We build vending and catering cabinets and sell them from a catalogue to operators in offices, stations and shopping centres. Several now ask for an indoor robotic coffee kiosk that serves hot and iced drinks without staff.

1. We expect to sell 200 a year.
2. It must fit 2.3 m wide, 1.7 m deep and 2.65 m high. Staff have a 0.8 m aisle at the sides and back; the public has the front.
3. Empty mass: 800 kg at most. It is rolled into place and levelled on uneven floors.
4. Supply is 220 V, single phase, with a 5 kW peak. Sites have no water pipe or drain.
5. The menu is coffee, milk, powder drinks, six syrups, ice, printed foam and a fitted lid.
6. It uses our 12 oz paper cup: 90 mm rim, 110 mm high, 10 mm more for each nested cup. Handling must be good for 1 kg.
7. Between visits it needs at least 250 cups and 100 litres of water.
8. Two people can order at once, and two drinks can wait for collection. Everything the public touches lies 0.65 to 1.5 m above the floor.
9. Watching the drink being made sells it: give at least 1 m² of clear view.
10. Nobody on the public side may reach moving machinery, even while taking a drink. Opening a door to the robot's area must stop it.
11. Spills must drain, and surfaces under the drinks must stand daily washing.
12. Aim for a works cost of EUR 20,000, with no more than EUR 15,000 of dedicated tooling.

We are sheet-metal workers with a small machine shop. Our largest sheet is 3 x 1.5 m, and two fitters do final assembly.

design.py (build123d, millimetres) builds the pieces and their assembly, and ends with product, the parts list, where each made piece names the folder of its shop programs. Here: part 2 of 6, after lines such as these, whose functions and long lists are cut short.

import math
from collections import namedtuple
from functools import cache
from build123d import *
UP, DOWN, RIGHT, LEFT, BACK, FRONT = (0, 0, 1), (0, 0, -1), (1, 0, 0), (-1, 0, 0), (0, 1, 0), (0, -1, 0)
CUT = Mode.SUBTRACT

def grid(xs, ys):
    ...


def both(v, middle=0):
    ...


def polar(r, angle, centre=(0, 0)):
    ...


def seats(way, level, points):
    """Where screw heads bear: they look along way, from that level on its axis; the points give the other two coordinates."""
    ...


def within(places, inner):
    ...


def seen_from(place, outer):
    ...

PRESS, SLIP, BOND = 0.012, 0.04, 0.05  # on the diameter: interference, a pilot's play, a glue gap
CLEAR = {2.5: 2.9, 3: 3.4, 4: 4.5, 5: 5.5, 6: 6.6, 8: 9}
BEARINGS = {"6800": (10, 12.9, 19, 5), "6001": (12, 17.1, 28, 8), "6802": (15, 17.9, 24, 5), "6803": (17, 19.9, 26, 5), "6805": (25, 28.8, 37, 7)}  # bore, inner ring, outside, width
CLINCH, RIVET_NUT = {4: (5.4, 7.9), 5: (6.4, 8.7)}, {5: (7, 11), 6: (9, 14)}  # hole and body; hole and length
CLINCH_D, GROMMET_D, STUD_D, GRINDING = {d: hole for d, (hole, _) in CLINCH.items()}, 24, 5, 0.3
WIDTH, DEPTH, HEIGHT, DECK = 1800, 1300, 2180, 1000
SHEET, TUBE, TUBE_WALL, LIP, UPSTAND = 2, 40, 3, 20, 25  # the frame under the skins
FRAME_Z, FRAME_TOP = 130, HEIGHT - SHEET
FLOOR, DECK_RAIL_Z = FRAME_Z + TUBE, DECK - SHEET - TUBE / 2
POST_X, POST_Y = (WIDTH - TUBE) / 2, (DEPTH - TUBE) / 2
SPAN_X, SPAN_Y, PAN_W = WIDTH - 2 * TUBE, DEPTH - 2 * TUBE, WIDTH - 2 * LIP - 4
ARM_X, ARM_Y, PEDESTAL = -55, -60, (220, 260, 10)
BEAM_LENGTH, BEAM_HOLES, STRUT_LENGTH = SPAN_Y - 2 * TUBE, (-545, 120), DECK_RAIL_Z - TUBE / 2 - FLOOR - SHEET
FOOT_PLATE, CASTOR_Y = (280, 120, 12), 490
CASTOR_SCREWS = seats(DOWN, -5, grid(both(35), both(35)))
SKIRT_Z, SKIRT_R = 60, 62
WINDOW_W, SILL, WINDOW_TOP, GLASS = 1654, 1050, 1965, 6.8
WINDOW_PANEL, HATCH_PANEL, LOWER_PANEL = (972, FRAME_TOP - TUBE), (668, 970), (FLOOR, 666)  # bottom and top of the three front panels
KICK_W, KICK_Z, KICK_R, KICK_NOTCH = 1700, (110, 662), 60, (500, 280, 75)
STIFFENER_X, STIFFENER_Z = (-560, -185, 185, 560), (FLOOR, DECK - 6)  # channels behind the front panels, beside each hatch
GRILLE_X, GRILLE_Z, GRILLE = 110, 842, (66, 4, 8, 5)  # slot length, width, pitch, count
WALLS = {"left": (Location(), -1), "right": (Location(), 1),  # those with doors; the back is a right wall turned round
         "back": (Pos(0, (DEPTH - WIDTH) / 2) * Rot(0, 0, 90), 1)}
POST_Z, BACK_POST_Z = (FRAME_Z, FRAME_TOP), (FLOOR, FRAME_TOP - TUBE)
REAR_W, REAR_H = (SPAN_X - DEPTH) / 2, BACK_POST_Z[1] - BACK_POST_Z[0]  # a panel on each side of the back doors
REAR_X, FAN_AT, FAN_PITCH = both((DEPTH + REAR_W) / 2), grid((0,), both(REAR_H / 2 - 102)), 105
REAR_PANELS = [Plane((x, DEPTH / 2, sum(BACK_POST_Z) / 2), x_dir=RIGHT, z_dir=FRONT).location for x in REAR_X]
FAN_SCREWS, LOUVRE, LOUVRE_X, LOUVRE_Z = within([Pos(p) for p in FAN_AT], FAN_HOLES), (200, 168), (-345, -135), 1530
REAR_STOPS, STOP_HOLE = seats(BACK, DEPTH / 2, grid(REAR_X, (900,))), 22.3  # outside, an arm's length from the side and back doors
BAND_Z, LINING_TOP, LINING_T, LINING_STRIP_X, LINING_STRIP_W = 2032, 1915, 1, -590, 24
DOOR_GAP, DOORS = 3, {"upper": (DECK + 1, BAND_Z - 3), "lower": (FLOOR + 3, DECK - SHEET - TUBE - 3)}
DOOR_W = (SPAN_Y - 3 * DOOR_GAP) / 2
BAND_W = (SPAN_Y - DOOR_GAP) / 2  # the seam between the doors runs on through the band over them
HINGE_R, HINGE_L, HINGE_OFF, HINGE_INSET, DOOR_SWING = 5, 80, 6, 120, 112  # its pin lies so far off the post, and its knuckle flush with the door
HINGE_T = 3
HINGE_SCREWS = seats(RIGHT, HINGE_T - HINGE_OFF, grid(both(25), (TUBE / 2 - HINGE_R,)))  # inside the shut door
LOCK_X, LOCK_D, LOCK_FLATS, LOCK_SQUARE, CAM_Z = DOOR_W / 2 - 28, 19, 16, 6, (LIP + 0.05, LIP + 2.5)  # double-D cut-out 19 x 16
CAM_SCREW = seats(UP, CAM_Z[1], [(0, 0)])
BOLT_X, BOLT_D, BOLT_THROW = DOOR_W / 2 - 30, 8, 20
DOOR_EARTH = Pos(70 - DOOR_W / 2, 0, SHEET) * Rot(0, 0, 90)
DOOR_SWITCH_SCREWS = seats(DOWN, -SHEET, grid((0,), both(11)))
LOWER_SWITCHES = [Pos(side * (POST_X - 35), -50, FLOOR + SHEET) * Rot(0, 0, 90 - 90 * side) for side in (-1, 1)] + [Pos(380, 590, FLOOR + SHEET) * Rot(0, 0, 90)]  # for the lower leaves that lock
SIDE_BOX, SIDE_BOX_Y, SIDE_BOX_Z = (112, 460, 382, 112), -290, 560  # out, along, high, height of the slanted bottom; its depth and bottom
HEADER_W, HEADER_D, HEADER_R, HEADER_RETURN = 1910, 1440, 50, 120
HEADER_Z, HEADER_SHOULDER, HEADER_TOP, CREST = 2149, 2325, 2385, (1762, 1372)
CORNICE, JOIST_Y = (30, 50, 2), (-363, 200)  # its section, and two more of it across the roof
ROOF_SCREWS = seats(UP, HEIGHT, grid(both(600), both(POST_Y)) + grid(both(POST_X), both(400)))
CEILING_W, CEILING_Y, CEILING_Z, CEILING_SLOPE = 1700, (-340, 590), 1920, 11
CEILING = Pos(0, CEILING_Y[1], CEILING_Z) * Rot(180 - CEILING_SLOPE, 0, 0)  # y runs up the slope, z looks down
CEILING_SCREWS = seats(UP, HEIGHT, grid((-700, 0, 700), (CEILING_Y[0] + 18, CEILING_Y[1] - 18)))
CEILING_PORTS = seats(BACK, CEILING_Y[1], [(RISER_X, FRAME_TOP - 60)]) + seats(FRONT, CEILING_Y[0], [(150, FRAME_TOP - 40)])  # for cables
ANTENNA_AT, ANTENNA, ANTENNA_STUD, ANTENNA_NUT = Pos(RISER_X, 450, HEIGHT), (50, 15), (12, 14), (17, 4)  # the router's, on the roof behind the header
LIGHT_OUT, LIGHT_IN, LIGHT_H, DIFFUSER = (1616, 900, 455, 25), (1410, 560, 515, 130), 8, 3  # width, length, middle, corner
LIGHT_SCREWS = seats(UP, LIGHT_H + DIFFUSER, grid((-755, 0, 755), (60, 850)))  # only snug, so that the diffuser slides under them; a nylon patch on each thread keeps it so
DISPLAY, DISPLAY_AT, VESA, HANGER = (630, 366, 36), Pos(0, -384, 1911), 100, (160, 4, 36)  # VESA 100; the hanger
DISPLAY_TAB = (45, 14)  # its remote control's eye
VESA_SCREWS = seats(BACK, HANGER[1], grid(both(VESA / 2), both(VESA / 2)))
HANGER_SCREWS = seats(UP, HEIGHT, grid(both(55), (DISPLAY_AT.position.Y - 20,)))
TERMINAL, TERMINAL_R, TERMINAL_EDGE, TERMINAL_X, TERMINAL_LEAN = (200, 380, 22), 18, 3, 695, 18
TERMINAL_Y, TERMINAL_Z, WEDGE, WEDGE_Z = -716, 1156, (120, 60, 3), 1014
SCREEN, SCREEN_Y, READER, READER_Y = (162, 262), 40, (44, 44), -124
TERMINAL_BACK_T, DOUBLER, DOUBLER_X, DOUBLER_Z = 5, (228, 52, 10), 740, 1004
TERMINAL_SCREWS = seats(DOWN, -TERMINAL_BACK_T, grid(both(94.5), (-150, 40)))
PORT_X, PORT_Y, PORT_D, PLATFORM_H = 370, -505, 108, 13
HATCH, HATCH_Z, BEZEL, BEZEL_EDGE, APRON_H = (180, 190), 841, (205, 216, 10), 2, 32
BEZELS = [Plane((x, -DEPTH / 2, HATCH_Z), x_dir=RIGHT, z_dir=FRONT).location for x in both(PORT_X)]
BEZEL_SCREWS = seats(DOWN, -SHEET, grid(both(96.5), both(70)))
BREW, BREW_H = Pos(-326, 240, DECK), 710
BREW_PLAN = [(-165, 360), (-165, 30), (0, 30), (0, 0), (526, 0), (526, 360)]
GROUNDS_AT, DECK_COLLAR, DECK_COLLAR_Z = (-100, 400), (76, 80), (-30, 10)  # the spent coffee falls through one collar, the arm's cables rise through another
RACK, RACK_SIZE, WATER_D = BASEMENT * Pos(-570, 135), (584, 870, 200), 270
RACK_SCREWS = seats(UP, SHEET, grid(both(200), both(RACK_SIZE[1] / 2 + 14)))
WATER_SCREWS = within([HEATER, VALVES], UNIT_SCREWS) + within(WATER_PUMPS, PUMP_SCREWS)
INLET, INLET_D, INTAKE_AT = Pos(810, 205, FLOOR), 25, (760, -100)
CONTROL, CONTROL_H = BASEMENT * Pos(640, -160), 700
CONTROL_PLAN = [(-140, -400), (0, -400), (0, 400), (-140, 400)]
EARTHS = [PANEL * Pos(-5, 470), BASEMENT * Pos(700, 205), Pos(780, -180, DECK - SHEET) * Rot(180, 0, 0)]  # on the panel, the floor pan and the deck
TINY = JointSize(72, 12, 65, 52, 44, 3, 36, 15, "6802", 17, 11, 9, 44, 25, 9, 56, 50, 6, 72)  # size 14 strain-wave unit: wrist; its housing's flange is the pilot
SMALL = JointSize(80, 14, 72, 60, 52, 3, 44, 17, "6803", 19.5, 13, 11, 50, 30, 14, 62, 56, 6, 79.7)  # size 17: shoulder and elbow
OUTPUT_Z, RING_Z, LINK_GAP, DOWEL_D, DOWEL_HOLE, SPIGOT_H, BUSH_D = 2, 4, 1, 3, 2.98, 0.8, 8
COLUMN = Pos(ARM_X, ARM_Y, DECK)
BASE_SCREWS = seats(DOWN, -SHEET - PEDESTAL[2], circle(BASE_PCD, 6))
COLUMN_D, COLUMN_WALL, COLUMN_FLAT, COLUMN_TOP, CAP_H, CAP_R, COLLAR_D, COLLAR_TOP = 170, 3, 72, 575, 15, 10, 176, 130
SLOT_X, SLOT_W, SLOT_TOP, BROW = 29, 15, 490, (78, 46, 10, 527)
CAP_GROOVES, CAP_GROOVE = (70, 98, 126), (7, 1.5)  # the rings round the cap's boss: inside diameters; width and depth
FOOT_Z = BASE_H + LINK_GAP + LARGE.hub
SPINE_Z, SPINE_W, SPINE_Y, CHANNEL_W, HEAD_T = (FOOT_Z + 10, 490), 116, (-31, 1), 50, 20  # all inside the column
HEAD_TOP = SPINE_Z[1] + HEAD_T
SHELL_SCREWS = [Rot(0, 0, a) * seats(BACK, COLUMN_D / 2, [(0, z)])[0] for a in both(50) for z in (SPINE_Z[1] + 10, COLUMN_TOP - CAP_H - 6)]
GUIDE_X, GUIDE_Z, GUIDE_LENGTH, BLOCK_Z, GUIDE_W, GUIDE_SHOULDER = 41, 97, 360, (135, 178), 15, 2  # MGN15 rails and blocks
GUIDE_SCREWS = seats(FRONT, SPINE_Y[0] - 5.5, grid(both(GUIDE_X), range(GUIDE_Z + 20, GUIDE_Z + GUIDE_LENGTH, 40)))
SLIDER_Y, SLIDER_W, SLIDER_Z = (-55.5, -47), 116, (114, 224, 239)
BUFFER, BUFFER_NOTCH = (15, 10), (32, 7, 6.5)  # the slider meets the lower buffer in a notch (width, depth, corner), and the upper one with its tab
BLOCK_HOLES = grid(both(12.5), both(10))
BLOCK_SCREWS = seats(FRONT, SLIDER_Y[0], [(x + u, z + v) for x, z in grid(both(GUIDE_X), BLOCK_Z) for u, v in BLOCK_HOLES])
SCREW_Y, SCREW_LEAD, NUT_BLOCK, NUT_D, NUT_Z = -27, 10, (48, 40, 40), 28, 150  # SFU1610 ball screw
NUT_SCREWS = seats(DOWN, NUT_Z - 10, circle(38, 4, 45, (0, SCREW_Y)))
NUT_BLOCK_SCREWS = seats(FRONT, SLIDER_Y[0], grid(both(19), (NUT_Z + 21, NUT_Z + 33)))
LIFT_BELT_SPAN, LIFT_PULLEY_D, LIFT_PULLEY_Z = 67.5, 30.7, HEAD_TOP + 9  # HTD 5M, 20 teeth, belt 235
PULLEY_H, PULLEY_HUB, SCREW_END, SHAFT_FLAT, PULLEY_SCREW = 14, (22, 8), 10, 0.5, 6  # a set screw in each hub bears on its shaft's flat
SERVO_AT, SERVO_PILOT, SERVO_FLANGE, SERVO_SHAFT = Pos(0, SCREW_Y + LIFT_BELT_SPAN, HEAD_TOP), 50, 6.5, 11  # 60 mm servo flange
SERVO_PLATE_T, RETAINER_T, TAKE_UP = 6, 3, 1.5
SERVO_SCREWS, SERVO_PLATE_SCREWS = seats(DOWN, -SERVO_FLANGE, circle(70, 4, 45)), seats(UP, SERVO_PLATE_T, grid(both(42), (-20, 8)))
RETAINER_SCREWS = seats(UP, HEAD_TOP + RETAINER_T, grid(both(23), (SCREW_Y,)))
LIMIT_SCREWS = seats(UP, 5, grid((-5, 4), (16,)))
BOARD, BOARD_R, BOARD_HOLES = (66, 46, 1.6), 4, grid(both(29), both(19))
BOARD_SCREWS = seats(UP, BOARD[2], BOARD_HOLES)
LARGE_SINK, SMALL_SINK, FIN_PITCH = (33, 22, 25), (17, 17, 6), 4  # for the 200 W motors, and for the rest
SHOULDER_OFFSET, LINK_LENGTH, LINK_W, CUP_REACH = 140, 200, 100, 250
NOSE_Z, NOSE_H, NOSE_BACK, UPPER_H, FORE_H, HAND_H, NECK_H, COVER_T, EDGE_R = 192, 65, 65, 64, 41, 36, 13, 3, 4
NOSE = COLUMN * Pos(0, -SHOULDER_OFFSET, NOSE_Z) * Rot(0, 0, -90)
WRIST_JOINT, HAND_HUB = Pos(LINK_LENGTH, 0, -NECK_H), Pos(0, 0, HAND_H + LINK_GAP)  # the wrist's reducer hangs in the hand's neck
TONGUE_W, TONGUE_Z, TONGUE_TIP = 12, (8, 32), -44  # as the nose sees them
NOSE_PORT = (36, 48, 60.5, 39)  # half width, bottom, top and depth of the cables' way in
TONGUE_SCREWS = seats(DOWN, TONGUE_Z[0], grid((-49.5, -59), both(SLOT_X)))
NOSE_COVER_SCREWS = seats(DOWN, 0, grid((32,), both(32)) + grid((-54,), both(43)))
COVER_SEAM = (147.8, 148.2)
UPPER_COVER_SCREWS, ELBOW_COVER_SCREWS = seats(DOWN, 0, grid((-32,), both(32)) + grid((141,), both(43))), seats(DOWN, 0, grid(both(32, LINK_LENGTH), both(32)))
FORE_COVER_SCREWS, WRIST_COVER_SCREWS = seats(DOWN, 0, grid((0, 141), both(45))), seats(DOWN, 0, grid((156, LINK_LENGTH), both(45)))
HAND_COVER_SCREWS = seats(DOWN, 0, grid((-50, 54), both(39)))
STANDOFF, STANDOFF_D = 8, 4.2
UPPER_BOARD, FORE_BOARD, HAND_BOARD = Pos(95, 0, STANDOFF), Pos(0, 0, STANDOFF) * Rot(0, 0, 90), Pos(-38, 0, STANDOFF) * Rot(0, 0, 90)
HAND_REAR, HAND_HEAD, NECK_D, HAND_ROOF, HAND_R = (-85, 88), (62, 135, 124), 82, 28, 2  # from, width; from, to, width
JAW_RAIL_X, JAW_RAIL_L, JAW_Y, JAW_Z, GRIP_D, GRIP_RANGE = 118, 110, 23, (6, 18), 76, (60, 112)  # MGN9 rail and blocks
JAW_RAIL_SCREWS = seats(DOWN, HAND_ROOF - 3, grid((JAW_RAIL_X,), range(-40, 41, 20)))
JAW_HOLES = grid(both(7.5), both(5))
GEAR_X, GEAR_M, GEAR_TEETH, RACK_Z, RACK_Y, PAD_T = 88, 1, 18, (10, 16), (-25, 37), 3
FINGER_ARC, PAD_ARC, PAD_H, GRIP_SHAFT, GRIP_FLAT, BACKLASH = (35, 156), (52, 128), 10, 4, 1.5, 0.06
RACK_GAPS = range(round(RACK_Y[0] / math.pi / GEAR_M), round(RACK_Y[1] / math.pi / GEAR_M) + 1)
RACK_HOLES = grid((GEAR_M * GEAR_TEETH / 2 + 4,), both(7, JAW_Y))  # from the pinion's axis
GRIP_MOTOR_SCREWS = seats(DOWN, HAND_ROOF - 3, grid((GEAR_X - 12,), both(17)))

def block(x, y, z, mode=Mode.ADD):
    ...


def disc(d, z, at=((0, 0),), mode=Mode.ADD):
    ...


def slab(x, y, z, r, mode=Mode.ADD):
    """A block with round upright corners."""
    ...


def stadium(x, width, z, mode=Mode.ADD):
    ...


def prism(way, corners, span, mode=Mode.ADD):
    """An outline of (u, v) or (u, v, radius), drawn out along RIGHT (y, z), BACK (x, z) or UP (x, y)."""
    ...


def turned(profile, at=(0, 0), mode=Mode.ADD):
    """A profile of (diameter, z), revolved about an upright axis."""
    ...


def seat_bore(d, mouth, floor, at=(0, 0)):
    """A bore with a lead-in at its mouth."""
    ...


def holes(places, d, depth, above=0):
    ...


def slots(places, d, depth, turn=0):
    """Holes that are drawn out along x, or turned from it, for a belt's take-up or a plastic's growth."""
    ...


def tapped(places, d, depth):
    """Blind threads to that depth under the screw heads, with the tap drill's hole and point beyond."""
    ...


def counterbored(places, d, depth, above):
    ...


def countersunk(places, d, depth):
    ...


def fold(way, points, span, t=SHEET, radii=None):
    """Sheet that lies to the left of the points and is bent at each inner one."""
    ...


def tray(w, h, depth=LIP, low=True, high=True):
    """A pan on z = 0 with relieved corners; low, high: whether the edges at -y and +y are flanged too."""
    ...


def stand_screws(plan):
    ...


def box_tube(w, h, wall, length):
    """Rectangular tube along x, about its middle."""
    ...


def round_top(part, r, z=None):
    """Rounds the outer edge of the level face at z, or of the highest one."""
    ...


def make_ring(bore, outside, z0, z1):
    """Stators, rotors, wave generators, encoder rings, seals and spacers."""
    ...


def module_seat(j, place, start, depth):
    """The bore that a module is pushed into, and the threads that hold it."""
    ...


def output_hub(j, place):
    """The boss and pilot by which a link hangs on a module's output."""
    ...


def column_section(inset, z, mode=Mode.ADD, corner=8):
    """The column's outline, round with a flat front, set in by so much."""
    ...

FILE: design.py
def make_retainer():
    """Holds the outer rings of the screw's upper bearings down."""
    with BuildPart() as retainer:
        slab(both(30), both(18, SCREW_Y), (HEAD_TOP, HEAD_TOP + RETAINER_T), 10)
        disc(24, (HEAD_TOP, HEAD_TOP + RETAINER_T), [(0, SCREW_Y)], CUT)
        holes(RETAINER_SCREWS, CLEAR[4], RETAINER_T)
    return retainer.part


def make_column_profile():
    z = (FOOT_Z, COLUMN_TOP - CAP_H)
    with BuildPart() as profile:
        column_section(0, z)
        column_section(COLUMN_WALL, z, CUT)
    return profile.part


def make_column_shell():
    with BuildPart() as shell:
        add(make_column_profile())
        for x in both(SLOT_X):
            a, b = both(SLOT_W / 2, x)
            prism(BACK, [(a, FOOT_Z), (b, FOOT_Z), (b, SLOT_TOP, 3.5), (a, SLOT_TOP, 3.5)], (-COLUMN_FLAT - 1, COLUMN_WALL + 1 - COLUMN_FLAT), CUT)
        countersunk(SHELL_SCREWS, 3, 5)
    return shell.part


def make_column_cap():
    seam, floor = COLUMN_TOP - CAP_H, COLUMN_TOP - CAP_GROOVE[1]
    with BuildPart() as cap:
        disc(COLUMN_D, (seam, COLUMN_TOP))
        round_top(cap, CAP_R)
        column_section(COLUMN_WALL + 0.3, (seam - 12, seam))
        column_section(COLUMN_WALL + 12, (seam - 12, COLUMN_TOP - 5), CUT, 18)
        for d in CAP_GROOVES:
            turned([(d, COLUMN_TOP), (d, floor), (d + 2 * CAP_GROOVE[0], floor), (d + 2 * CAP_GROOVE[0], COLUMN_TOP)], mode=CUT)
        holes(SHELL_SCREWS[1::2], 3, 17)
    return cap.part


def make_brow():
    w, h, t, _ = BROW
    with BuildPart() as brow:
        slab(both(w / 2), both(h / 2), (0, t), 8)
        round_top(brow, EDGE_R)
    return brow.part


def make_guide_rail():
    with BuildPart() as rail:
        block(both(GUIDE_W / 2), (SPINE_Y[0] - 10, SPINE_Y[0]), (GUIDE_Z, GUIDE_Z + GUIDE_LENGTH))
        for x in both(GUIDE_W / 2):
            block(both(1.2, x), both(1, SPINE_Y[0] - 7), (GUIDE_Z, GUIDE_Z + GUIDE_LENGTH), CUT)
        counterbored(within(Pos(GUIDE_X, 0), GUIDE_SCREWS[:len(GUIDE_SCREWS) // 2]), 3, 6, 5)
    return rail.part


@cache
def make_guide_block():
    with BuildPart() as runner:
        block(both(16), (SLIDER_Y[1], SPINE_Y[0] - 4), both(21))
        block(both(7.53), (SPINE_Y[0] - 10.03, SPINE_Y[0]), both(21), CUT)
        for x in both(7.5):
            block(both(1.17, x), both(0.97, SPINE_Y[0] - 7), both(21))
        holes(seats(FRONT, SLIDER_Y[1], BLOCK_HOLES), 3, 4.5)
    return runner.part


def shaft_flat(d, z, y=0):
    block((-d, SHAFT_FLAT - d / 2), both(d, y), z, CUT)


def make_ball_screw():
    bearing, end = HEAD_TOP - 2 * BEARINGS["6001"][3], LIFT_PULLEY_Z + PULLEY_H + PULLEY_HUB[1]
    with BuildPart() as screw:
        turned([(0, SPINE_Z[0] - 6), (10, SPINE_Z[0] - 6), (10, SPINE_Z[0] + 1), (16, SPINE_Z[0] + 1), (16, bearing),
                (12, bearing), (12, LIFT_PULLEY_Z), (SCREW_END, LIFT_PULLEY_Z), (SCREW_END, end), (0, end)], (0, SCREW_Y))
        shaft_flat(SCREW_END, (end - 12, end), SCREW_Y)
    return screw.part


def make_ball_nut():
    with BuildPart() as nut:
        disc(48, (NUT_Z - 10, NUT_Z), [(0, SCREW_Y)])
        block(both(25), both(20, SCREW_Y), (0, NUT_Z), Mode.INTERSECT)
        disc(NUT_D, (NUT_Z, NUT_Z + 47), [(0, SCREW_Y)])
        disc(16.06, (NUT_Z - 10, NUT_Z + 47), [(0, SCREW_Y)], CUT)
        holes(NUT_SCREWS, CLEAR[5], 10)
    return nut.part


def make_nut_block():
    w, d, h = NUT_BLOCK
    with BuildPart() as holder:
        block(both(w / 2), both(d / 2, SCREW_Y), (NUT_Z, NUT_Z + h))
        seat_bore(NUT_D + SLIP, NUT_Z, NUT_Z + h, (0, SCREW_Y))
        tapped(NUT_SCREWS, 5, 21.5)
        tapped(NUT_BLOCK_SCREWS, 4, 17.5)
    return holder.part


def make_slider():
    (low, high, tab), (w, depth, r) = SLIDER_Z, BUFFER_NOTCH
    with BuildPart() as slider:
        prism(BACK, [(-SLIDER_W / 2, low, 3), (-w / 2, low), (-w / 2, low + depth, r), (w / 2, low + depth, r), (w / 2, low),
                     (SLIDER_W / 2, low, 3), (SLIDER_W / 2, high + 3, 3), (12, high + 3, 7),
                     (12, tab, 3), (-12, tab, 3), (-12, high + 3, 7), (-SLIDER_W / 2, high + 3, 3)], SLIDER_Y)
        for x in both(SLOT_X):
            block(both(TONGUE_W / 2, x), (-SHOULDER_OFFSET - TONGUE_TIP, SLIDER_Y[0]), (NOSE_Z + TONGUE_Z[0], NOSE_Z + TONGUE_Z[1]))
        holes(BLOCK_SCREWS, CLEAR[3], 9)
        holes(NUT_BLOCK_SCREWS, CLEAR[4], 9)
        holes(seen_from(COLUMN, within(NOSE, TONGUE_SCREWS)), CLEAR[4], 25)
    return slider.part


def make_lift_servo():
    with BuildPart() as servo:
        slab(both(30), both(30), (-120, 0), 6)
        disc(SERVO_PILOT, (0, 3))
        disc(SERVO_SHAFT + 0.1, (-20, 3), mode=CUT)
        for x, y in grid(both(26), both(26)):
            block(both(5.5, x), both(5.5, y), (-120, -SERVO_FLANGE), CUT)
        holes(SERVO_SCREWS, CLEAR[4], SERVO_FLANGE)
        block(both(10), both(10), (-132, -120))  # its plug
    return servo.part


@cache
def make_pin(d, z0, z1):
    """Motor shafts and dowels."""
    with BuildPart() as pin:
        disc(d, (z0, z1))
        chamfer(pin.edges().filter_by(GeomType.CIRCLE), 0.3)
    return pin.part


def make_servo_shaft():
    with BuildPart() as shaft:
        add(make_pin(SERVO_SHAFT, -20, 30))
        shaft_flat(SERVO_SHAFT, (18, 30))
    return shaft.part


def pulley_screw(bore):
    return seats(LEFT, SHAFT_FLAT - bore / 2 - PULLEY_SCREW, [(0, PULLEY_H + PULLEY_HUB[1] / 2)])


def make_pulley(bore):
    """A flanged timing pulley with a hub, drawn to the tips of its teeth."""
    d, h, (hub, rise) = LIFT_PULLEY_D, PULLEY_H, PULLEY_HUB
    with BuildPart() as pulley:
        turned([(bore + SLIP, 0), (d + 4, 0), (d + 4, 1), (d, 1), (d, h - 1), (d + 4, h - 1), (d + 4, h), (hub, h), (hub, h + rise), (bore + SLIP, h + rise)])
        holes(pulley_screw(bore), 4, PULLEY_SCREW + 1, hub / 2)
    return pulley.part


@cache
def make_belt(d1, d2, span, width, t):
    """A timing belt round a pulley at the origin and one at x = span."""
    turn = math.degrees(math.acos((d1 - d2) / 2 / span))
    with BuildPart() as belt:
        for grow, mode in ((t, Mode.ADD), (0, CUT)):
            r1, r2 = d1 / 2 + grow, d2 / 2 + grow
            with BuildSketch():
                with BuildLine():
                    a = ThreePointArc(polar(r1, turn), (-r1, 0), polar(r1, -turn))
                    b = ThreePointArc(polar(r2, -turn, (span, 0)), (span + r2, 0), polar(r2, turn, (span, 0)))
                    Line(a @ 1, b @ 0)
                    Line(b @ 1, a @ 0)
                make_face()
            extrude(amount=width, mode=mode)
    return belt.part


@cache
def make_limit_switch():
    with BuildPart() as switch:
        slab((-23, 9), (-4, 21), (0, 5), 1)
        holes(LIMIT_SCREWS, CLEAR[3], 5)
    return switch.part


@cache
def make_drive_board():
    with BuildPart() as board:
        slab(both(BOARD[0] / 2), both(BOARD[1] / 2), (0, BOARD[2]), BOARD_R)
        holes(BOARD_SCREWS, 3.2, BOARD[2])
    return board.part


@cache
def make_heat_sink(w, d, h):
    with BuildPart() as sink:
        block((0, w), both(d / 2), (0, h))
        with Locations((w / 2, 0, h / 2 + 1)), GridLocations(FIN_PITCH, 0, w // FIN_PITCH, 1):
            Box(FIN_PITCH - 1, d, h - 2, mode=CUT)
    return sink.part


# ================================================================ links
def nose_outline(z):
    r = LINK_W / 2
    with BuildSketch(Plane.XY.offset(z[0])) as plan:
        Circle(r)
        Rectangle(NOSE_BACK, LINK_W, align=(Align.MAX, Align.CENTER))
        fillet(plan.vertices().group_by(Axis.X)[0], EDGE_R + 2)
    extrude(plan.sketch, z[1] - z[0])


def make_carriage_nose():
    with BuildPart() as nose:
        nose_outline((COVER_T, NOSE_H))
        round_top(nose, EDGE_R)
        module_seat(SMALL, Location(), COVER_T, NOSE_H - 3)
        for y in both(SLOT_X):
            slab((-NOSE_BACK - 10, TONGUE_TIP + 6), both(TONGUE_W / 2 + 0.1, y), (0, TONGUE_Z[1]), 5.5, CUT)
        y, low, high, depth = NOSE_PORT
        prism(RIGHT, [(-y, low, 5.5), (y, low, 5.5), (y, high, 5.5), (-y, high, 5.5)], (-NOSE_BACK, depth - NOSE_BACK), CUT)
        tapped(TONGUE_SCREWS, 4, 36)
        tapped(NOSE_COVER_SCREWS, 3, 9)
    return nose.part


def make_nose_cover():
    with BuildPart() as cover:
        nose_outline((0, COVER_T))
        disc(SMALL.out_d + 2, (0, COVER_T), mode=CUT)
        for y in both(SLOT_X):
            slab((-NOSE_BACK - 10, -45), both(4.5, y), (0, COVER_T), 4, CUT)  # for the driver
        countersunk(NOSE_COVER_SCREWS, 3, COVER_T)
    return cover.part


def make_upper_arm():
    with BuildPart() as link:
        stadium((0, LINK_LENGTH), LINK_W, (COVER_T, UPPER_H))
        round_top(link, EDGE_R)
        stadium((0, 70), 80, (COVER_T, UPPER_H - SMALL.hub), CUT)  # the room inside
        stadium((78, 108), LINK_W - 6, (COVER_T, UPPER_H - 3), CUT)
        module_seat(SMALL, Pos(LINK_LENGTH, 0), COVER_T, UPPER_H - 3)
        block((140, LINK_LENGTH), both(10), (COVER_T, UPPER_H - 3), CUT)
        output_hub(SMALL, Pos(0, 0, UPPER_H + LINK_GAP))
        tapped(UPPER_COVER_SCREWS + ELBOW_COVER_SCREWS, 3, 9)
    return link.part


def link_cover(screws, board):
    with BuildPart() as cover:
        stadium((0, LINK_LENGTH), LINK_W, (0, COVER_T))
        block((COVER_SEAM[0], LINK_LENGTH + LINK_W), both(LINK_W), (0, COVER_T), CUT)
        countersunk(screws, 3, COVER_T)
        holes(within(board, BOARD_SCREWS), STANDOFF_D, 10)
    return cover.part


def end_cover(screws, hole):
    with BuildPart() as cover:
        stadium((0, LINK_LENGTH), LINK_W, (0, COVER_T))
        block((-LINK_W, COVER_SEAM[1]), both(LINK_W), (0, COVER_T), CUT)
        disc(hole, (0, COVER_T), [(LINK_LENGTH, 0)], CUT)
        countersunk(screws, 3, COVER_T)
    return cover.part


def make_upper_cover():
    return link_cover(UPPER_COVER_SCREWS, UPPER_BOARD)


def make_elbow_cover():
    return end_cover(ELBOW_COVER_SCREWS, SMALL.out_d + 2)


def make_forearm():
    with BuildPart() as link:
        stadium((0, LINK_LENGTH), LINK_W, (COVER_T, FORE_H))
        round_top(link, EDGE_R)
        stadium((0, 115), 82, (COVER_T, FORE_H - SMALL.hub), CUT)  # the room inside
        stadium((75, 115), 82, (COVER_T, FORE_H - 3), CUT)
        module_seat(TINY, WRIST_JOINT, NECK_H + COVER_T, NECK_H + FORE_H - 3)
        block((140, LINK_LENGTH), both(10), (COVER_T, FORE_H - 3), CUT)
        output_hub(SMALL, Pos(0, 0, FORE_H + LINK_GAP))
        tapped(FORE_COVER_SCREWS + WRIST_COVER_SCREWS, 3, 9)
    return link.part


def make_fore_cover():
    return link_cover(FORE_COVER_SCREWS, FORE_BOARD)


def make_wrist_cover():
    return end_cover(WRIST_COVER_SCREWS, TINY.ring_d + 2)


# ================================================================ hand
def hand_outline(z):
    (rear, narrow), (shoulder, tip, wide) = HAND_REAR, HAND_HEAD
    side = [(rear, narrow / 2, 30), (shoulder - 14, narrow / 2, 14), (shoulder, wide / 2, 14), (tip, wide / 2, 8)]
    prism(UP, side + [(x, -y, r) for x, y, r in side[::-1]], z)


def make_hand():
    neck = (HAND_H, HAND_H + NECK_H)
    with BuildPart() as hand:
        hand_outline((COVER_T, HAND_H))
        round_top(hand, HAND_R)
        disc(NECK_D, neck)
        disc(TINY.ring_d + 2, neck, mode=CUT)
        slab((-68, 60), both(35), (COVER_T, HAND_H - TINY.hub), 6.5, CUT)  # the room inside
        slab((30, 90), both(35), (COVER_T, HAND_ROOF), 6.5, CUT)
        slab((66, HAND_HEAD[1] - 4), both(HAND_HEAD[2] / 2 - 4), (COVER_T, HAND_ROOF), 6.5, CUT)
        block((JAW_RAIL_X, HAND_HEAD[1]), both(48), (COVER_T, JAW_Z[1] + 1), CUT)  # the fingers' slot
        output_hub(TINY, HAND_HUB)
        tapped(JAW_RAIL_SCREWS + GRIP_MOTOR_SCREWS, 3, 8.9)
        tapped(HAND_COVER_SCREWS, 3, 9)
    return hand.part


def make_hand_cover():
    with BuildPart() as cover:
        hand_outline((0, COVER_T))
        countersunk(HAND_COVER_SCREWS, 3, COVER_T)
        holes(within(HAND_BOARD, BOARD_SCREWS), STANDOFF_D, 10)
    return cover.part


def rack_screws(side):
    return within(Pos(GEAR_X, 0) * Rot(0, 0, 90 - 90 * side), seats(DOWN, JAW_Z[0], RACK_HOLES))


def jaw_screws(side):
    return within(Pos(JAW_RAIL_X, side * JAW_Y), seats(DOWN, JAW_Z[0] + 2.8, JAW_HOLES))


def cup_arc(inner, outer, angles, side):
    """A band round the cup, as a sketch on the floor."""
    a, b = angles
    with BuildSketch() as band:
        with BuildLine():
            arcs = [ThreePointArc(*[polar(r, side * t, (CUP_REACH, 0)) for t in (a, (a + b) / 2, b)]) for r in (inner, outer)]
            Line(arcs[0] @ 0, arcs[1] @ 0)
            Line(arcs[0] @ 1, arcs[1] @ 1)
        make_face()
    return band.sketch


def make_finger(side):
    """side: 1 for the left finger, -1 for the right one, whose tail reaches the rack behind the pinion."""
    inner, rack = GRIP_D / 2 + PAD_T, rack_screws(side)[0].position.X
    across = sorted(side * y for y in both(13, JAW_Y))
    with BuildPart() as finger:
        with BuildSketch(Plane.XY.offset(JAW_Z[0])) as plan:
            add(cup_arc(inner, inner + 7, FINGER_ARC, side))
            with Locations((JAW_RAIL_X, side * JAW_Y)):
                Rectangle(24, 26)
                Rectangle(CUP_REACH - JAW_RAIL_X - 30, 9, align=(Align.MIN, Align.CENTER))
            with Locations((CUP_REACH, 0)):
                Circle(inner, mode=CUT)
            for corner in ((JAW_RAIL_X + 12, JAW_Y - 4.5), (JAW_RAIL_X + 12, JAW_Y + 4.5), (CUP_REACH - 39.3, JAW_Y + 4.5)):
                fillet(plan.vertices().sort_by_distance((corner[0], side * corner[1]))[0], 3.5)
        extrude(amount=JAW_Z[1] - JAW_Z[0])
        block((rack - 4.5, JAW_RAIL_X - 12), across, (JAW_Z[0], RACK_Z[0] - 0.5))
        block((rack - 4.5, rack + 5), across, (JAW_Z[0], RACK_Z[0]))
        counterbored(jaw_screws(side), 3, 10, 3)
        holes(rack_screws(side), CLEAR[3], 5)
    return finger.part


@cache
def make_finger_pad():
    with BuildPart() as pad:
        extrude(cup_arc(GRIP_D / 2, GRIP_D / 2 + PAD_T, PAD_ARC, 1), PAD_H / 2, both=True)
    return pad.part


def make_pinion_blank():
    return make_ring(2 * GRIP_FLAT, GEAR_M * (GEAR_TEETH + 2), RACK_Z[0] + 0.5, RACK_Z[1])


@cache
def make_grip_shaft(play=0):
    """The motor's shaft with its flat; with play, the pinion's bore."""
    with BuildPart() as shaft:
        disc(GRIP_SHAFT + play, (RACK_Z[0] + 0.5, HAND_ROOF - 3))
        block((GRIP_FLAT + play / 2, GRIP_SHAFT), both(GRIP_SHAFT), RACK_Z, CUT)
    return shaft.part


def make_pinion():
    pitch_r, half = GEAR_M * GEAR_TEETH / 2, 90 / GEAR_TEETH - math.degrees(BACKLASH / (GEAR_M * GEAR_TEETH))
    base_r, root_r, tip_r = pitch_r * math.cos(math.radians(20)), pitch_r - 1.25 * GEAR_M, pitch_r + GEAR_M
    involute = lambda r: math.degrees(math.tan(math.acos(base_r / r)) - math.acos(base_r / r))
    flank = [(r, half + involute(pitch_r) - involute(r)) for r in (base_r, pitch_r, tip_r)]
    with BuildPart() as pinion:
        with BuildSketch(Plane.XY.offset(RACK_Z[0] + 0.5)):
            with BuildLine():
                for k in range(GEAR_TEETH):
                    at, foot = 360 * k / GEAR_TEETH, flank[0][1]
                    for s in (-1, 1):
                        Line(polar(root_r, at + s * foot), polar(base_r, at + s * foot))
                        ThreePointArc(*[polar(r, at + s * a) for r, a in flank])
                    ThreePointArc(*[polar(tip_r, at + s * flank[2][1]) for s in (-1, 0, 1)])
                    ThreePointArc(*[polar(root_r, at + a) for a in (foot, 180 / GEAR_TEETH, 360 / GEAR_TEETH - foot)])
            make_face()
        extrude(amount=RACK_Z[1] - RACK_Z[0] - 0.5)
        add(make_grip_shaft(BOND), mode=CUT)
    return pinion.part


def make_rack_blank():
    line = GEAR_M * GEAR_TEETH / 2
    with BuildPart() as blank:
        block((line - GEAR_M, line + 7), RACK_Y, RACK_Z)
        disc(3, RACK_Z, RACK_HOLES, CUT)
    return blank.part


@cache
def make_rack():
    """About the pinion's axis, with a gap between two teeth on y = 0."""
    line, pitch, slope = GEAR_M * GEAR_TEETH / 2, math.pi * GEAR_M, math.tan(math.radians(20))
    with BuildPart() as rack:
        add(make_rack_blank())
        with BuildSketch(Plane.XY.offset(RACK_Z[0])):
            with Locations(*[(line, k * pitch) for k in RACK_GAPS]):
                Polygon(*[(x * GEAR_M, s * (pitch / 4 + BACKLASH / 2 - x * GEAR_M * slope)) for x, s in ((-1, -1), (1.25, -1), (1.25, 1), (-1, 1))], align=None)
        extrude(amount=RACK_Z[1] - RACK_Z[0], mode=CUT)
    return rack.part


def make_jaw_rail():
    with BuildPart() as rail:
        block(both(4.5, JAW_RAIL_X), both(JAW_RAIL_L / 2), (HAND_ROOF - 6.5, HAND_ROOF))
        for x in both(4.5, JAW_RAIL_X):
            block(both(0.8, x), both(JAW_RAIL_L / 2), both(0.6, HAND_ROOF - 4.5), CUT)
        counterbored(JAW_RAIL_SCREWS, 3, 3, 3.5)
    return rail.part


@cache
def make_jaw_block():
    with BuildPart() as runner:
        block(both(10), both(14), (JAW_Z[1], HAND_ROOF - 2))
        block(both(4.53), both(14), (HAND_ROOF - 6.53, HAND_ROOF), CUT)
        for x in both(4.5):
            block(both(0.77, x), both(14), both(0.57, HAND_ROOF - 4.5))
        holes(seats(DOWN, JAW_Z[1], JAW_HOLES), 3, 3.5)
    return runner.part


def make_grip_motor():
    with BuildPart() as motor:
        slab((GEAR_X - 20, GEAR_X + 10), both(12), (RACK_Z[1] + 0.5, HAND_ROOF), 2)
        slab(both(4, GEAR_X - 12), both(21), (HAND_ROOF - 3, HAND_ROOF), 2)
        with Locations(Pos(GEAR_X - 36, 5, HAND_ROOF - 5.8) * Rot(0, 90, 0)):
            Cylinder(5.5, 34)
        disc(GRIP_SHAFT + 0.1, (RACK_Z[1], HAND_ROOF - 3), [(GEAR_X, 0)], CUT)
        holes(GRIP_MOTOR_SCREWS, CLEAR[3], 3)
    return motor.part


# ================================================================ frame and skins
def door_place(level, wall, end):
    """A door's middle: x runs from its hinges to the meeting edge, z into the kiosk."""
    place, side = WALLS[wall]
    return place * Plane((side * WIDTH / 2, end * (DOOR_W + DOOR_GAP) / 2, sum(DOORS[level]) / 2), x_dir=(0, -end, 0), z_dir=(-side, 0, 0)).location


def door_hinges(level):
    return [Pos(HINGE_OFF - DOOR_GAP - DOOR_W / 2, y, HINGE_R) for y in both((DOORS[level][1] - DOORS[level][0]) / 2 - HINGE_INSET)]


def door_bolt(level, edge):
    """Where a bolt leaves the door's edge at -y (-1) or +y (1)."""
    return Plane((BOLT_X, edge * (DOORS[level][1] - DOORS[level][0]) / 2, LIP / 2), x_dir=(edge, 0, 0), z_dir=(0, edge, 0)).location


def hinge_screws(level, wall, end):
    return within(within(door_place(level, wall, end), door_hinges(level)), HINGE_SCREWS)


def door_rail_place(wall):
    place, side = WALLS[wall]
    return place * Pos(side * POST_X, 0, DECK_RAIL_Z) * Rot(0, 90 - 90 * side, 0) * Rot(0, 0, 90)


def post_place(wall, end):
    place, side = WALLS[wall]
    return place * Pos(side * POST_X, end * POST_Y, sum(BACK_POST_Z if wall == "back" else POST_Z) / 2) * Rot(0, 0, 90 + 90 * end) * Rot(0, -90, 0)


def front_panel(z):
    """A tray between the front posts: y is up, z into the kiosk."""
    return Plane((0, -DEPTH / 2, sum(z) / 2), x_dir=LEFT, z_dir=BACK).location


def frame_tube(length, places=(), d=0, depth=10):
    with BuildPart() as tube:
        box_tube(TUBE, TUBE, TUBE_WALL, length)
        if places:
            holes(places, d, depth)
    return tube.part


def hinge_post(wall, z):
    return frame_tube(z[1] - z[0], seen_from(post_place(wall, -1), [p for level in DOORS for p in hinge_screws(level, wall, -1)]), RIVET_NUT[5][0])


@cache
def make_post():
    return hinge_post("right", POST_Z)


@cache
def make_back_post():
    return hinge_post("back", BACK_POST_Z)


@cache
def make_long_rail():
    return frame_tube(SPAN_X)


@cache
def make_side_rail():
    return frame_tube(SPAN_Y)


@cache
def make_door_rail():
    """The bolts of both rear leaves shoot into it."""
    return frame_tube(SPAN_Y, seen_from(door_rail_place("right"), [door_place("upper", "right", 1) * door_bolt("upper", -1) * Rot(180, 0, 0)]), BOLT_D + 1, TUBE + 2 * DOOR_GAP)


@cache
def make_long_top_rail():
    return frame_tube(SPAN_X, seen_from(Pos(0, POST_Y, FRAME_TOP - TUBE / 2), ROOF_SCREWS[1:4:2]), RIVET_NUT[6][0])


@cache
def make_side_top_rail():
    return frame_tube(SPAN_Y, seen_from(Pos(POST_X, 0, FRAME_TOP - TUBE / 2) * Rot(0, 0, 90), ROOF_SCREWS[6:]), RIVET_NUT[6][0])


@cache
def make_deck_beam():
    return frame_tube(BEAM_LENGTH, seats(UP, TUBE / 2 + SHEET, grid(BEAM_HOLES, (0,))), RIVET_NUT[5][0])


@cache
def make_strut():
    return frame_tube(STRUT_LENGTH)


def make_pedestal():
    w, d, t = PEDESTAL
    with BuildPart() as plate:
        block(both(w / 2), both(d / 2), (-SHEET - t, -SHEET))
        disc(DECK_COLLAR[1] + 2, (-SHEET - t, 0), mode=CUT)
        holes(BASE_SCREWS, CLEAR[8], t)
    return plate.part


@cache
def make_foot_plate():
    w, d, t = FOOT_PLATE
    with BuildPart() as plate:
        slab((-w / 2 + 8, w / 2 - 8), both(d / 2), (0, t), 5)
        holes(CASTOR_SCREWS, 8, 20)
    return plate.part


def make_floor():
    with BuildPart() as floor:
        tray(PAN_W, SPAN_Y - 4, UPSTAND)
        holes(seen_from(Pos(0, 0, FLOOR), within(RACK, RACK_SCREWS) + WATER_SCREWS), CLINCH_D[5], 10)
        holes(seen_from(Pos(0, 0, FLOOR), EARTHS[1:2]), STUD_D, SHEET)
        holes(seen_from(Pos(0, 0, FLOOR), within(LOWER_SWITCHES, DOOR_SWITCH_SCREWS)), CLEAR[4], SHEET)
        holes(seen_from(Pos(0, 0, FLOOR), within(CONTROL, stand_screws(CONTROL_PLAN))), CLEAR[5], SHEET)
        disc(INLET_D + 0.5, (0, SHEET), [tuple(INLET.position)[:2]], CUT)
        with BuildSketch():  # the control gear's air
            with Locations(INTAKE_AT), GridLocations(0, 20, 1, 26):
                SlotOverall(150, 8)
        extrude(amount=SHEET, mode=CUT)
    return floor.part


@cache
def make_skirt():
    with BuildPart() as skirt:
        prism(BACK, [(-WIDTH / 2, FRAME_Z), (-WIDTH / 2, SKIRT_Z, SKIRT_R), (WIDTH / 2, SKIRT_Z, SKIRT_R), (WIDTH / 2, FRAME_Z)], (0, SHEET))
        block(both(WIDTH / 2), (0, SHEET), (FRAME_Z - 2 * SHEET - 0.5, FRAME_Z), CUT)
        fold(RIGHT, [(TUBE - 10, FRAME_Z), (0, FRAME_Z), (0, FRAME_Z - 20)], both(WIDTH / 2 - 2))
    return skirt.part


def make_window_panel():
    low, high = WINDOW_PANEL
    middle = (low + high) / 2
    with BuildPart() as panel:
        tray(SPAN_X, high - low)
        slab(both(WINDOW_W / 2), (SILL - middle, WINDOW_TOP - middle), (0, SHEET), 3, CUT)
        disc(GROMMET_D + 2, (0, SHEET), grid(both(TERMINAL_X), (DOUBLER_Z - middle,)), CUT)  # the terminals' cables
    return panel.part


@cache
def make_doubler():
    """Behind the window panel, it takes a push on the terminal to the post."""
    w, h, t = DOUBLER
    with BuildPart() as doubler:
        slab(both(w / 2), both(h / 2), (0, t), 4)
        disc(GROMMET_D, (0, t), [(TERMINAL_X - DOUBLER_X, 0)], CUT)
    return doubler.part


def make_hatch_panel():
    length, width, pitch, count = GRILLE
    middle = sum(HATCH_PANEL) / 2
    with BuildPart() as panel:
        tray(SPAN_X, HATCH_PANEL[1] - HATCH_PANEL[0], low=False)
        with BuildSketch():
            with Locations(*grid(both(PORT_X), (HATCH_Z - middle,))):
                RectangleRounded(*HATCH, 6)
            with Locations(*grid(both(GRILLE_X), (GRILLE_Z - middle,))), GridLocations(0, pitch, 1, count):
                SlotOverall(length, width)
        extrude(amount=SHEET, mode=CUT)
        holes(seen_from(front_panel(HATCH_PANEL), within(BEZELS, BEZEL_SCREWS)), CLEAR[3], SHEET)
    return panel.part


def make_lower_panel():
    with BuildPart() as panel:
        tray(SPAN_X, LOWER_PANEL[1] - LOWER_PANEL[0], high=False)
    return panel.part


@cache
def make_stiffener():
    """A channel on the front's outer plane. Its legs bear on the panels, notched for their flanges, and its web on the deck's rail."""
    low, high = STIFFENER_Z
    with BuildPart() as channel:
        fold(UP, [(TUBE / 2, SHEET), (TUBE / 2, TUBE), (-TUBE / 2, TUBE), (-TUBE / 2, SHEET)], STIFFENER_Z)
        for z in ((low, low + 5), (HATCH_PANEL[1] - 5, high)):
            block(both(TUBE / 2), (0, LIP + 1), z, CUT)
    return channel.part


def make_kick_panel():
    (low, high), (wide, narrow, rise) = KICK_Z, KICK_NOTCH
    half = [(narrow / 2, low + rise, 20), (wide / 2, low, 20), (KICK_W / 2, low, KICK_R), (KICK_W / 2, high, 20)]
    with BuildPart() as panel:
        prism(BACK, half + [(-x, z, r) for x, z, r in half[::-1]], (-SHEET, 0))
    return panel.part


@cache
def make_rear_panel():
    with BuildPart() as panel:
        tray(REAR_W, REAR_H)
        with BuildSketch():
            with Locations(*FAN_AT), GridLocations(0, 12, 1, 8):
                SlotOverall(90, 7)
        extrude(amount=SHEET, mode=CUT)
        holes(FAN_SCREWS, CLEAR[4], SHEET)
        holes(seen_from(REAR_PANELS[0], REAR_STOPS[:1]), STOP_HOLE, SHEET)
    return panel.part


@cache
def make_side_band():
    with BuildPart() as band:
        tray(BAND_W, FRAME_TOP - TUBE - BAND_Z)
    return band.part


def make_lining():
    with BuildPart() as lining:
        block(both(POST_X - 8), (-LINING_T, 0), (0, LINING_TOP - DECK))
        block([BREW.position.X + x for x, _ in (BREW_PLAN[0], BREW_PLAN[-1])], (-LINING_T, 0), (0, BREW_H + SHEET), CUT)  # the back doors' way to the machines
        with BuildSketch(Plane.XZ):  # air for the upper fans
            with Locations(*grid(REAR_X, (40,))):
                RectangleRounded(200, 20, 5)
        extrude(amount=LINING_T, mode=CUT)
    return lining.part


def make_lining_strip():
    with BuildPart() as strip:
        block(both(LINING_STRIP_W / 2), (-LINING_T, 0), (0, LINING_TOP - DECK))
    return strip.part

@cache
def make_door(level, locking):
    """The rear leaf is bolted to the frame; the front one shuts on its lip, and locks behind it."""
    h, w, relief = DOORS[level][1] - DOORS[level][0], DOOR_W, 2 * SHEET + 0.5
    edge = [(w / 2, LIP - SHEET - 0.5)] if locking else [(w / 2, LIP - SHEET), (w / 2 + 18, LIP - SHEET)]
    with BuildPart() as door:
        fold(BACK, [(-w / 2, LIP), (-w / 2, 0), (w / 2, 0), *edge], both(h / 2 - relief))
        fold(RIGHT, [(-h / 2, LIP), (-h / 2, 0), (h / 2, 0), (h / 2, LIP)], both(w / 2 - relief))
        for hinge in door_hinges(level):
            block((-w / 2, hinge.position.X + HINGE_R + 1.5), both(HINGE_L / 2 + 1, hinge.position.Y), (0, LIP), CUT)
        if locking:
            with BuildSketch() as cut_out:
                with Locations((LOCK_X, 0)):
                    Circle((LOCK_D + 0.3) / 2)
                    Rectangle(2 * LOCK_D, LOCK_FLATS + 0.3, mode=Mode.INTERSECT)
            extrude(cut_out.sketch, SHEET, mode=CUT)
        else:
            holes([door_bolt(level, edge) for edge in (-1, 1)], BOLT_D + 1, SHEET)
        if level == "lower":
            holes([DOOR_EARTH], STUD_D, SHEET)
    return door.part


def make_louvred_door():
    """The bolted upper leaf at the back, behind the machines."""
    middles = seen_from(door_place("upper", "back", 1), seats(BACK, DEPTH / 2, grid(LOUVRE_X, (LOUVRE_Z,))))
    with BuildPart() as door:
        add(make_door("upper", False))
        with BuildSketch():
            with Locations(*[(p.position.X, p.position.Y) for p in middles]), GridLocations(0, 12, 1, LOUVRE[1] // 12):
                SlotOverall(LOUVRE[0], 7)
        extrude(amount=SHEET, mode=CUT)
    return door.part


@cache
def make_hinge_leaf(leaf):
    """About its pin, along y. leaf: 1 is welded to the door; -1 is screwed to the post, with the outer knuckles and the pin."""
    end, middle = HINGE_L / 2, HINGE_L / 4
    with BuildPart() as hinge:
        for span in [both(middle - 0.1)] if leaf > 0 else [(-end, -middle), (middle, end)]:
            with Locations(Pos(0, sum(span) / 2) * Rot(90, 0, 0)):
                Cylinder(HINGE_R, span[1] - span[0])
            block(*[((-HINGE_OFF, 0), span, (0, 8)), ((0, 30), span, (SHEET - HINGE_R, 0))][leaf > 0])
        if leaf < 0:
            block((-HINGE_OFF, HINGE_T - HINGE_OFF), both(end), (6, 21))
            holes(HINGE_SCREWS, CLEAR[5], HINGE_T)
        with Locations(Rot(90, 0, 0)):
            Cylinder(3.03 if leaf > 0 else 3, HINGE_L, mode=CUT if leaf > 0 else Mode.ADD)
    return hinge.part


@cache
def make_bolt_guide():
    with BuildPart() as guide:
        block(both(LIP / 2 - SHEET), both(LIP / 2 - SHEET), (-90, -8))
        disc(BOLT_D + 0.06, (-90, -8), mode=CUT)
        block(both(2.55), (-LIP, 0), (-62.5, BOLT_THROW - 57.5), CUT)
    return guide.part


@cache
def make_bolt():
    """Drawn withdrawn."""
    with BuildPart() as bolt:
        turned([(0, -88), (BOLT_D, -88), (BOLT_D, -2), (BOLT_D - 3, 0), (0, 0)])
        with Locations(Pos(0, -10, -60) * Rot(90, 0, 0)):
            Cylinder(2.5, 20)
    return bolt.part


@cache
def make_door_switch():
    """Its nose reaches over the pan's upstand to 4 from the door's target, or 9 at the back."""
    with BuildPart() as switch:
        slab(both(12), both(16), (0, 52), 3)
        block((0, 45), both(13), (UPSTAND + 1, 52))
        holes(DOOR_SWITCH_SCREWS, 4, 11)
    return switch.part


@cache
def make_lock_body():
    """Its flange lies outside the door, and its flats keep it from turning."""
    with BuildPart() as body:
        turned([(12.06, -3), (23, -3), (26, 0), (LOCK_D, 0), (LOCK_D, LIP), (12.06, LIP)])
        for side in (-1, 1):
            block(both(LOCK_D), (side * LOCK_FLATS / 2, side * LOCK_D), (0, LIP), CUT)
    return body.part


@cache
def make_lock_barrel():
    with BuildPart() as barrel:
        disc(12, (-3, CAM_Z[0]))
        block(both(LOCK_SQUARE / 2), both(LOCK_SQUARE / 2), (CAM_Z[0], CAM_Z[1] - 0.3))
        block(both(1), both(4), (-3, 5), CUT)  # the keyway
        holes(CAM_SCREW, 4, 12)
    return barrel.part


@cache
def make_lock_cam():
    with BuildPart() as cam:
        slab((-9, DOOR_W / 2 - LOCK_X), both(9), CAM_Z, 6)
        block(both(LOCK_SQUARE / 2 + 0.03), both(LOCK_SQUARE / 2 + 0.03), CAM_Z, CUT)
    return cam.part


@cache
def make_side_box():
    out, along, high, slant = SIDE_BOX
    with BuildPart() as box:
        fold(BACK, [polar(SHEET, 45), (out, slant), (out, high), (0, high)], both(along / 2 - SHEET))
        for y in both(along / 4 - 8):  # pockets for straws and napkins
            prism(RIGHT, [(y - 85, 220, 12), (y + 85, 220, 12), (y + 85, 340, 12), (y - 85, 340, 12)], (out - SHEET, out), CUT)
    return box.part


@cache
def make_side_box_end():
    out, _, high, slant = SIDE_BOX
    with BuildPart() as end:
        prism(BACK, [(0, 0), (out, slant, 2 * SHEET), (out, high, 2 * SHEET), (0, high)], both(SHEET / 2))
    return end.part


# ================================================================ roof
def make_roof():
    with BuildPart() as roof:
        slab(both(HEADER_W / 2 - SHEET), both(HEADER_D / 2 - SHEET), (0, SHEET), HEADER_R - SHEET)
        holes(seen_from(Pos(0, 0, FRAME_TOP), ROOF_SCREWS), CLEAR[6], SHEET)
        holes(seen_from(Pos(0, 0, FRAME_TOP), CEILING_SCREWS + HANGER_SCREWS), CLEAR[5], SHEET)
        holes(seen_from(Pos(0, 0, FRAME_TOP), [ANTENNA_AT]), ANTENNA_STUD[0] + 0.5, SHEET)
    return roof.part


def make_antenna():
    (d, h), (stud, length) = ANTENNA, ANTENNA_STUD
    with BuildPart() as antenna:
        turned([(0, -length), (stud, -length), (stud, 0), (d, 0), (d, h), (0, h)])
        round_top(antenna, EDGE_R)
    return antenna.part


@cache
def make_header():
    x, top, shoulder = HEADER_W / 2, HEADER_TOP - HEADER_Z, HEADER_SHOULDER - HEADER_Z
    with BuildPart() as header:
        fold(UP, [(-x, HEADER_RETURN), (-x, 0), (x, 0), (x, HEADER_RETURN)], (0, shoulder), radii=[HEADER_R - SHEET] * 2)
        prism(BACK, [(-CREST[0] / 2, shoulder), (CREST[0] / 2, shoulder), (CREST[1] / 2, top, 30), (-CREST[1] / 2, top, 30)], (0, SHEET))
    return header.part


@cache
def make_header_side():
    with BuildPart() as side:
        block((-SHEET, 0), both(HEADER_D / 2 - HEADER_RETURN), (0, HEADER_SHOULDER - HEADER_Z))
    return side.part


@cache
def make_cornice(length):
    with BuildPart() as cornice:
        box_tube(*CORNICE, length)
    return cornice.part


def make_ceiling():
    run, top = CEILING_Y[0] - CEILING_Y[1], FRAME_TOP - CEILING_Z
    rise = -run * math.tan(math.radians(CEILING_SLOPE))
    origin = Pos(0, CEILING_Y[1], CEILING_Z)
    with BuildPart() as ceiling:
        fold(RIGHT, [(run + 30, top), (run, top), (run, rise), (0, 0), (0, top), (-30, top)], both(CEILING_W / 2))
        holes(seen_from(origin, CEILING_SCREWS), CLINCH_D[5], 2 * SHEET)
        holes(seen_from(origin, within(CEILING, LIGHT_SCREWS)), CLINCH_D[4], 20)
        holes(seen_from(origin, CEILING_PORTS), GROMMET_D, SHEET)
        holes(seen_from(origin, within(CEILING, seats(UP, 1, [(150, 120)]))), 12, 4)
    return ceiling.part


def light_frame(inset, z):
    with BuildPart() as frame:
        for (w, length, middle, r), grow, mode in ((LIGHT_OUT, -inset, Mode.ADD), (LIGHT_IN, inset, CUT)):
            slab(both(w / 2 + grow), both(length / 2 + grow, middle), z, r + grow, mode)
        holes(LIGHT_SCREWS, CLEAR[4], 12)
    return frame.part


def make_ceiling_light():
    return light_frame(10, (0, LIGHT_H))


def make_diffuser():
    with BuildPart() as diffuser:
        add(light_frame(0, (LIGHT_H, LIGHT_H + DIFFUSER)))
        for p in LIGHT_SCREWS:  # the acrylic grows from its middle, along these slots
            slots([p], CLEAR[4], DIFFUSER, math.degrees(math.atan2(p.position.Y - LIGHT_OUT[2], p.position.X)))
    return diffuser.part


def make_display_hanger():
    w, t, foot = HANGER
    top = FRAME_TOP - DISPLAY_AT.position.Z
    with BuildPart() as hanger:
        fold(RIGHT, [(t, -VESA / 2 - 20), (t, top), (-foot, top)], both(w / 2), t)
        holes(VESA_SCREWS, CLEAR[4], t)
        holes(seen_from(DISPLAY_AT, HANGER_SCREWS), CLINCH_D[5], 10)
    return hanger.part


def make_display():
    w, h, t = DISPLAY
    with BuildPart() as display:
        block(both(w / 2), (-t, -t + 14), both(h / 2))
        block(both(w / 2 - 90), (-t + 14, 0), both(h / 2 - 50))
        block(both(w / 2 - 7), (-t, -t + 1), both(h / 2 - 7), CUT)
        block(both(DISPLAY_TAB[0] / 2), (-t, -t + 14), (-h / 2 - DISPLAY_TAB[1], -h / 2))
        holes(VESA_SCREWS, 4, 14)
    return display.part


@cache
def make_plain(w, d, h):
    """Glass, light strips and other plain bought blocks, standing on z = 0."""
    with BuildPart() as plain:
        block(both(w / 2), both(d / 2), (0, h))
    return plain.part


# ================================================================ terminals
@cache
def make_terminal_case():
    w, h, t = TERMINAL
    with BuildPart() as case:
        slab(both(w / 2), both(h / 2), (0, t), TERMINAL_R)
        round_top(case, TERMINAL_EDGE)
        slab(both(w / 2 - 11), both(h / 2 - 8), (0, t - 3), 10, CUT)
        for (x, y), middle in ((SCREEN, SCREEN_Y), (READER, READER_Y)):
            slab(both(x / 2), both(y / 2, middle), (0, t), 3.5, CUT)
        tapped(TERMINAL_SCREWS, 4, 13.5)
    return case.part


@cache
def make_terminal_back():
    w, h, _ = TERMINAL
    with BuildPart() as back:
        slab(both(w / 2), both(h / 2), (-TERMINAL_BACK_T, 0), TERMINAL_R)
        holes(TERMINAL_SCREWS, CLEAR[4], TERMINAL_BACK_T)
        disc(30, (-TERMINAL_BACK_T, 0), [(0, (WEDGE_Z - TERMINAL_Z) / math.cos(math.radians(TERMINAL_LEAN)))], CUT)
    return back.part


def wedge_length():
    lean = math.radians(TERMINAL_LEAN)
    return -DEPTH / 2 - (TERMINAL_Y + (WEDGE_Z - TERMINAL_Z) * math.tan(lean) + TERMINAL_BACK_T / math.cos(lean))


@cache
def make_terminal_wedge():
    """Along x from the window panel, mitred to the terminal's lean."""
    with BuildPart() as wedge:
        box_tube(*WEDGE, 400)
        split(bisect_by=Plane.YZ)
        split(bisect_by=Plane((wedge_length(), 0, 0), z_dir=(-1, 0, -math.tan(math.radians(TERMINAL_LEAN)))))
    return wedge.part


@cache
def make_terminal_insert(size, depth):
    """The touch screen or the code reader: a glass that fills its window, on a flange that is bonded behind it."""
    x, y = size
    with BuildPart() as insert:
        slab(both(x / 2 - 0.3), both(y / 2 - 0.3), (TERMINAL[2] - 3, TERMINAL[2] - 0.3), 3.5)
        slab(both(x / 2 + 5), both(y / 2 + 4), (TERMINAL[2] - 3 - depth, TERMINAL[2] - 3), 6)
    return insert.part
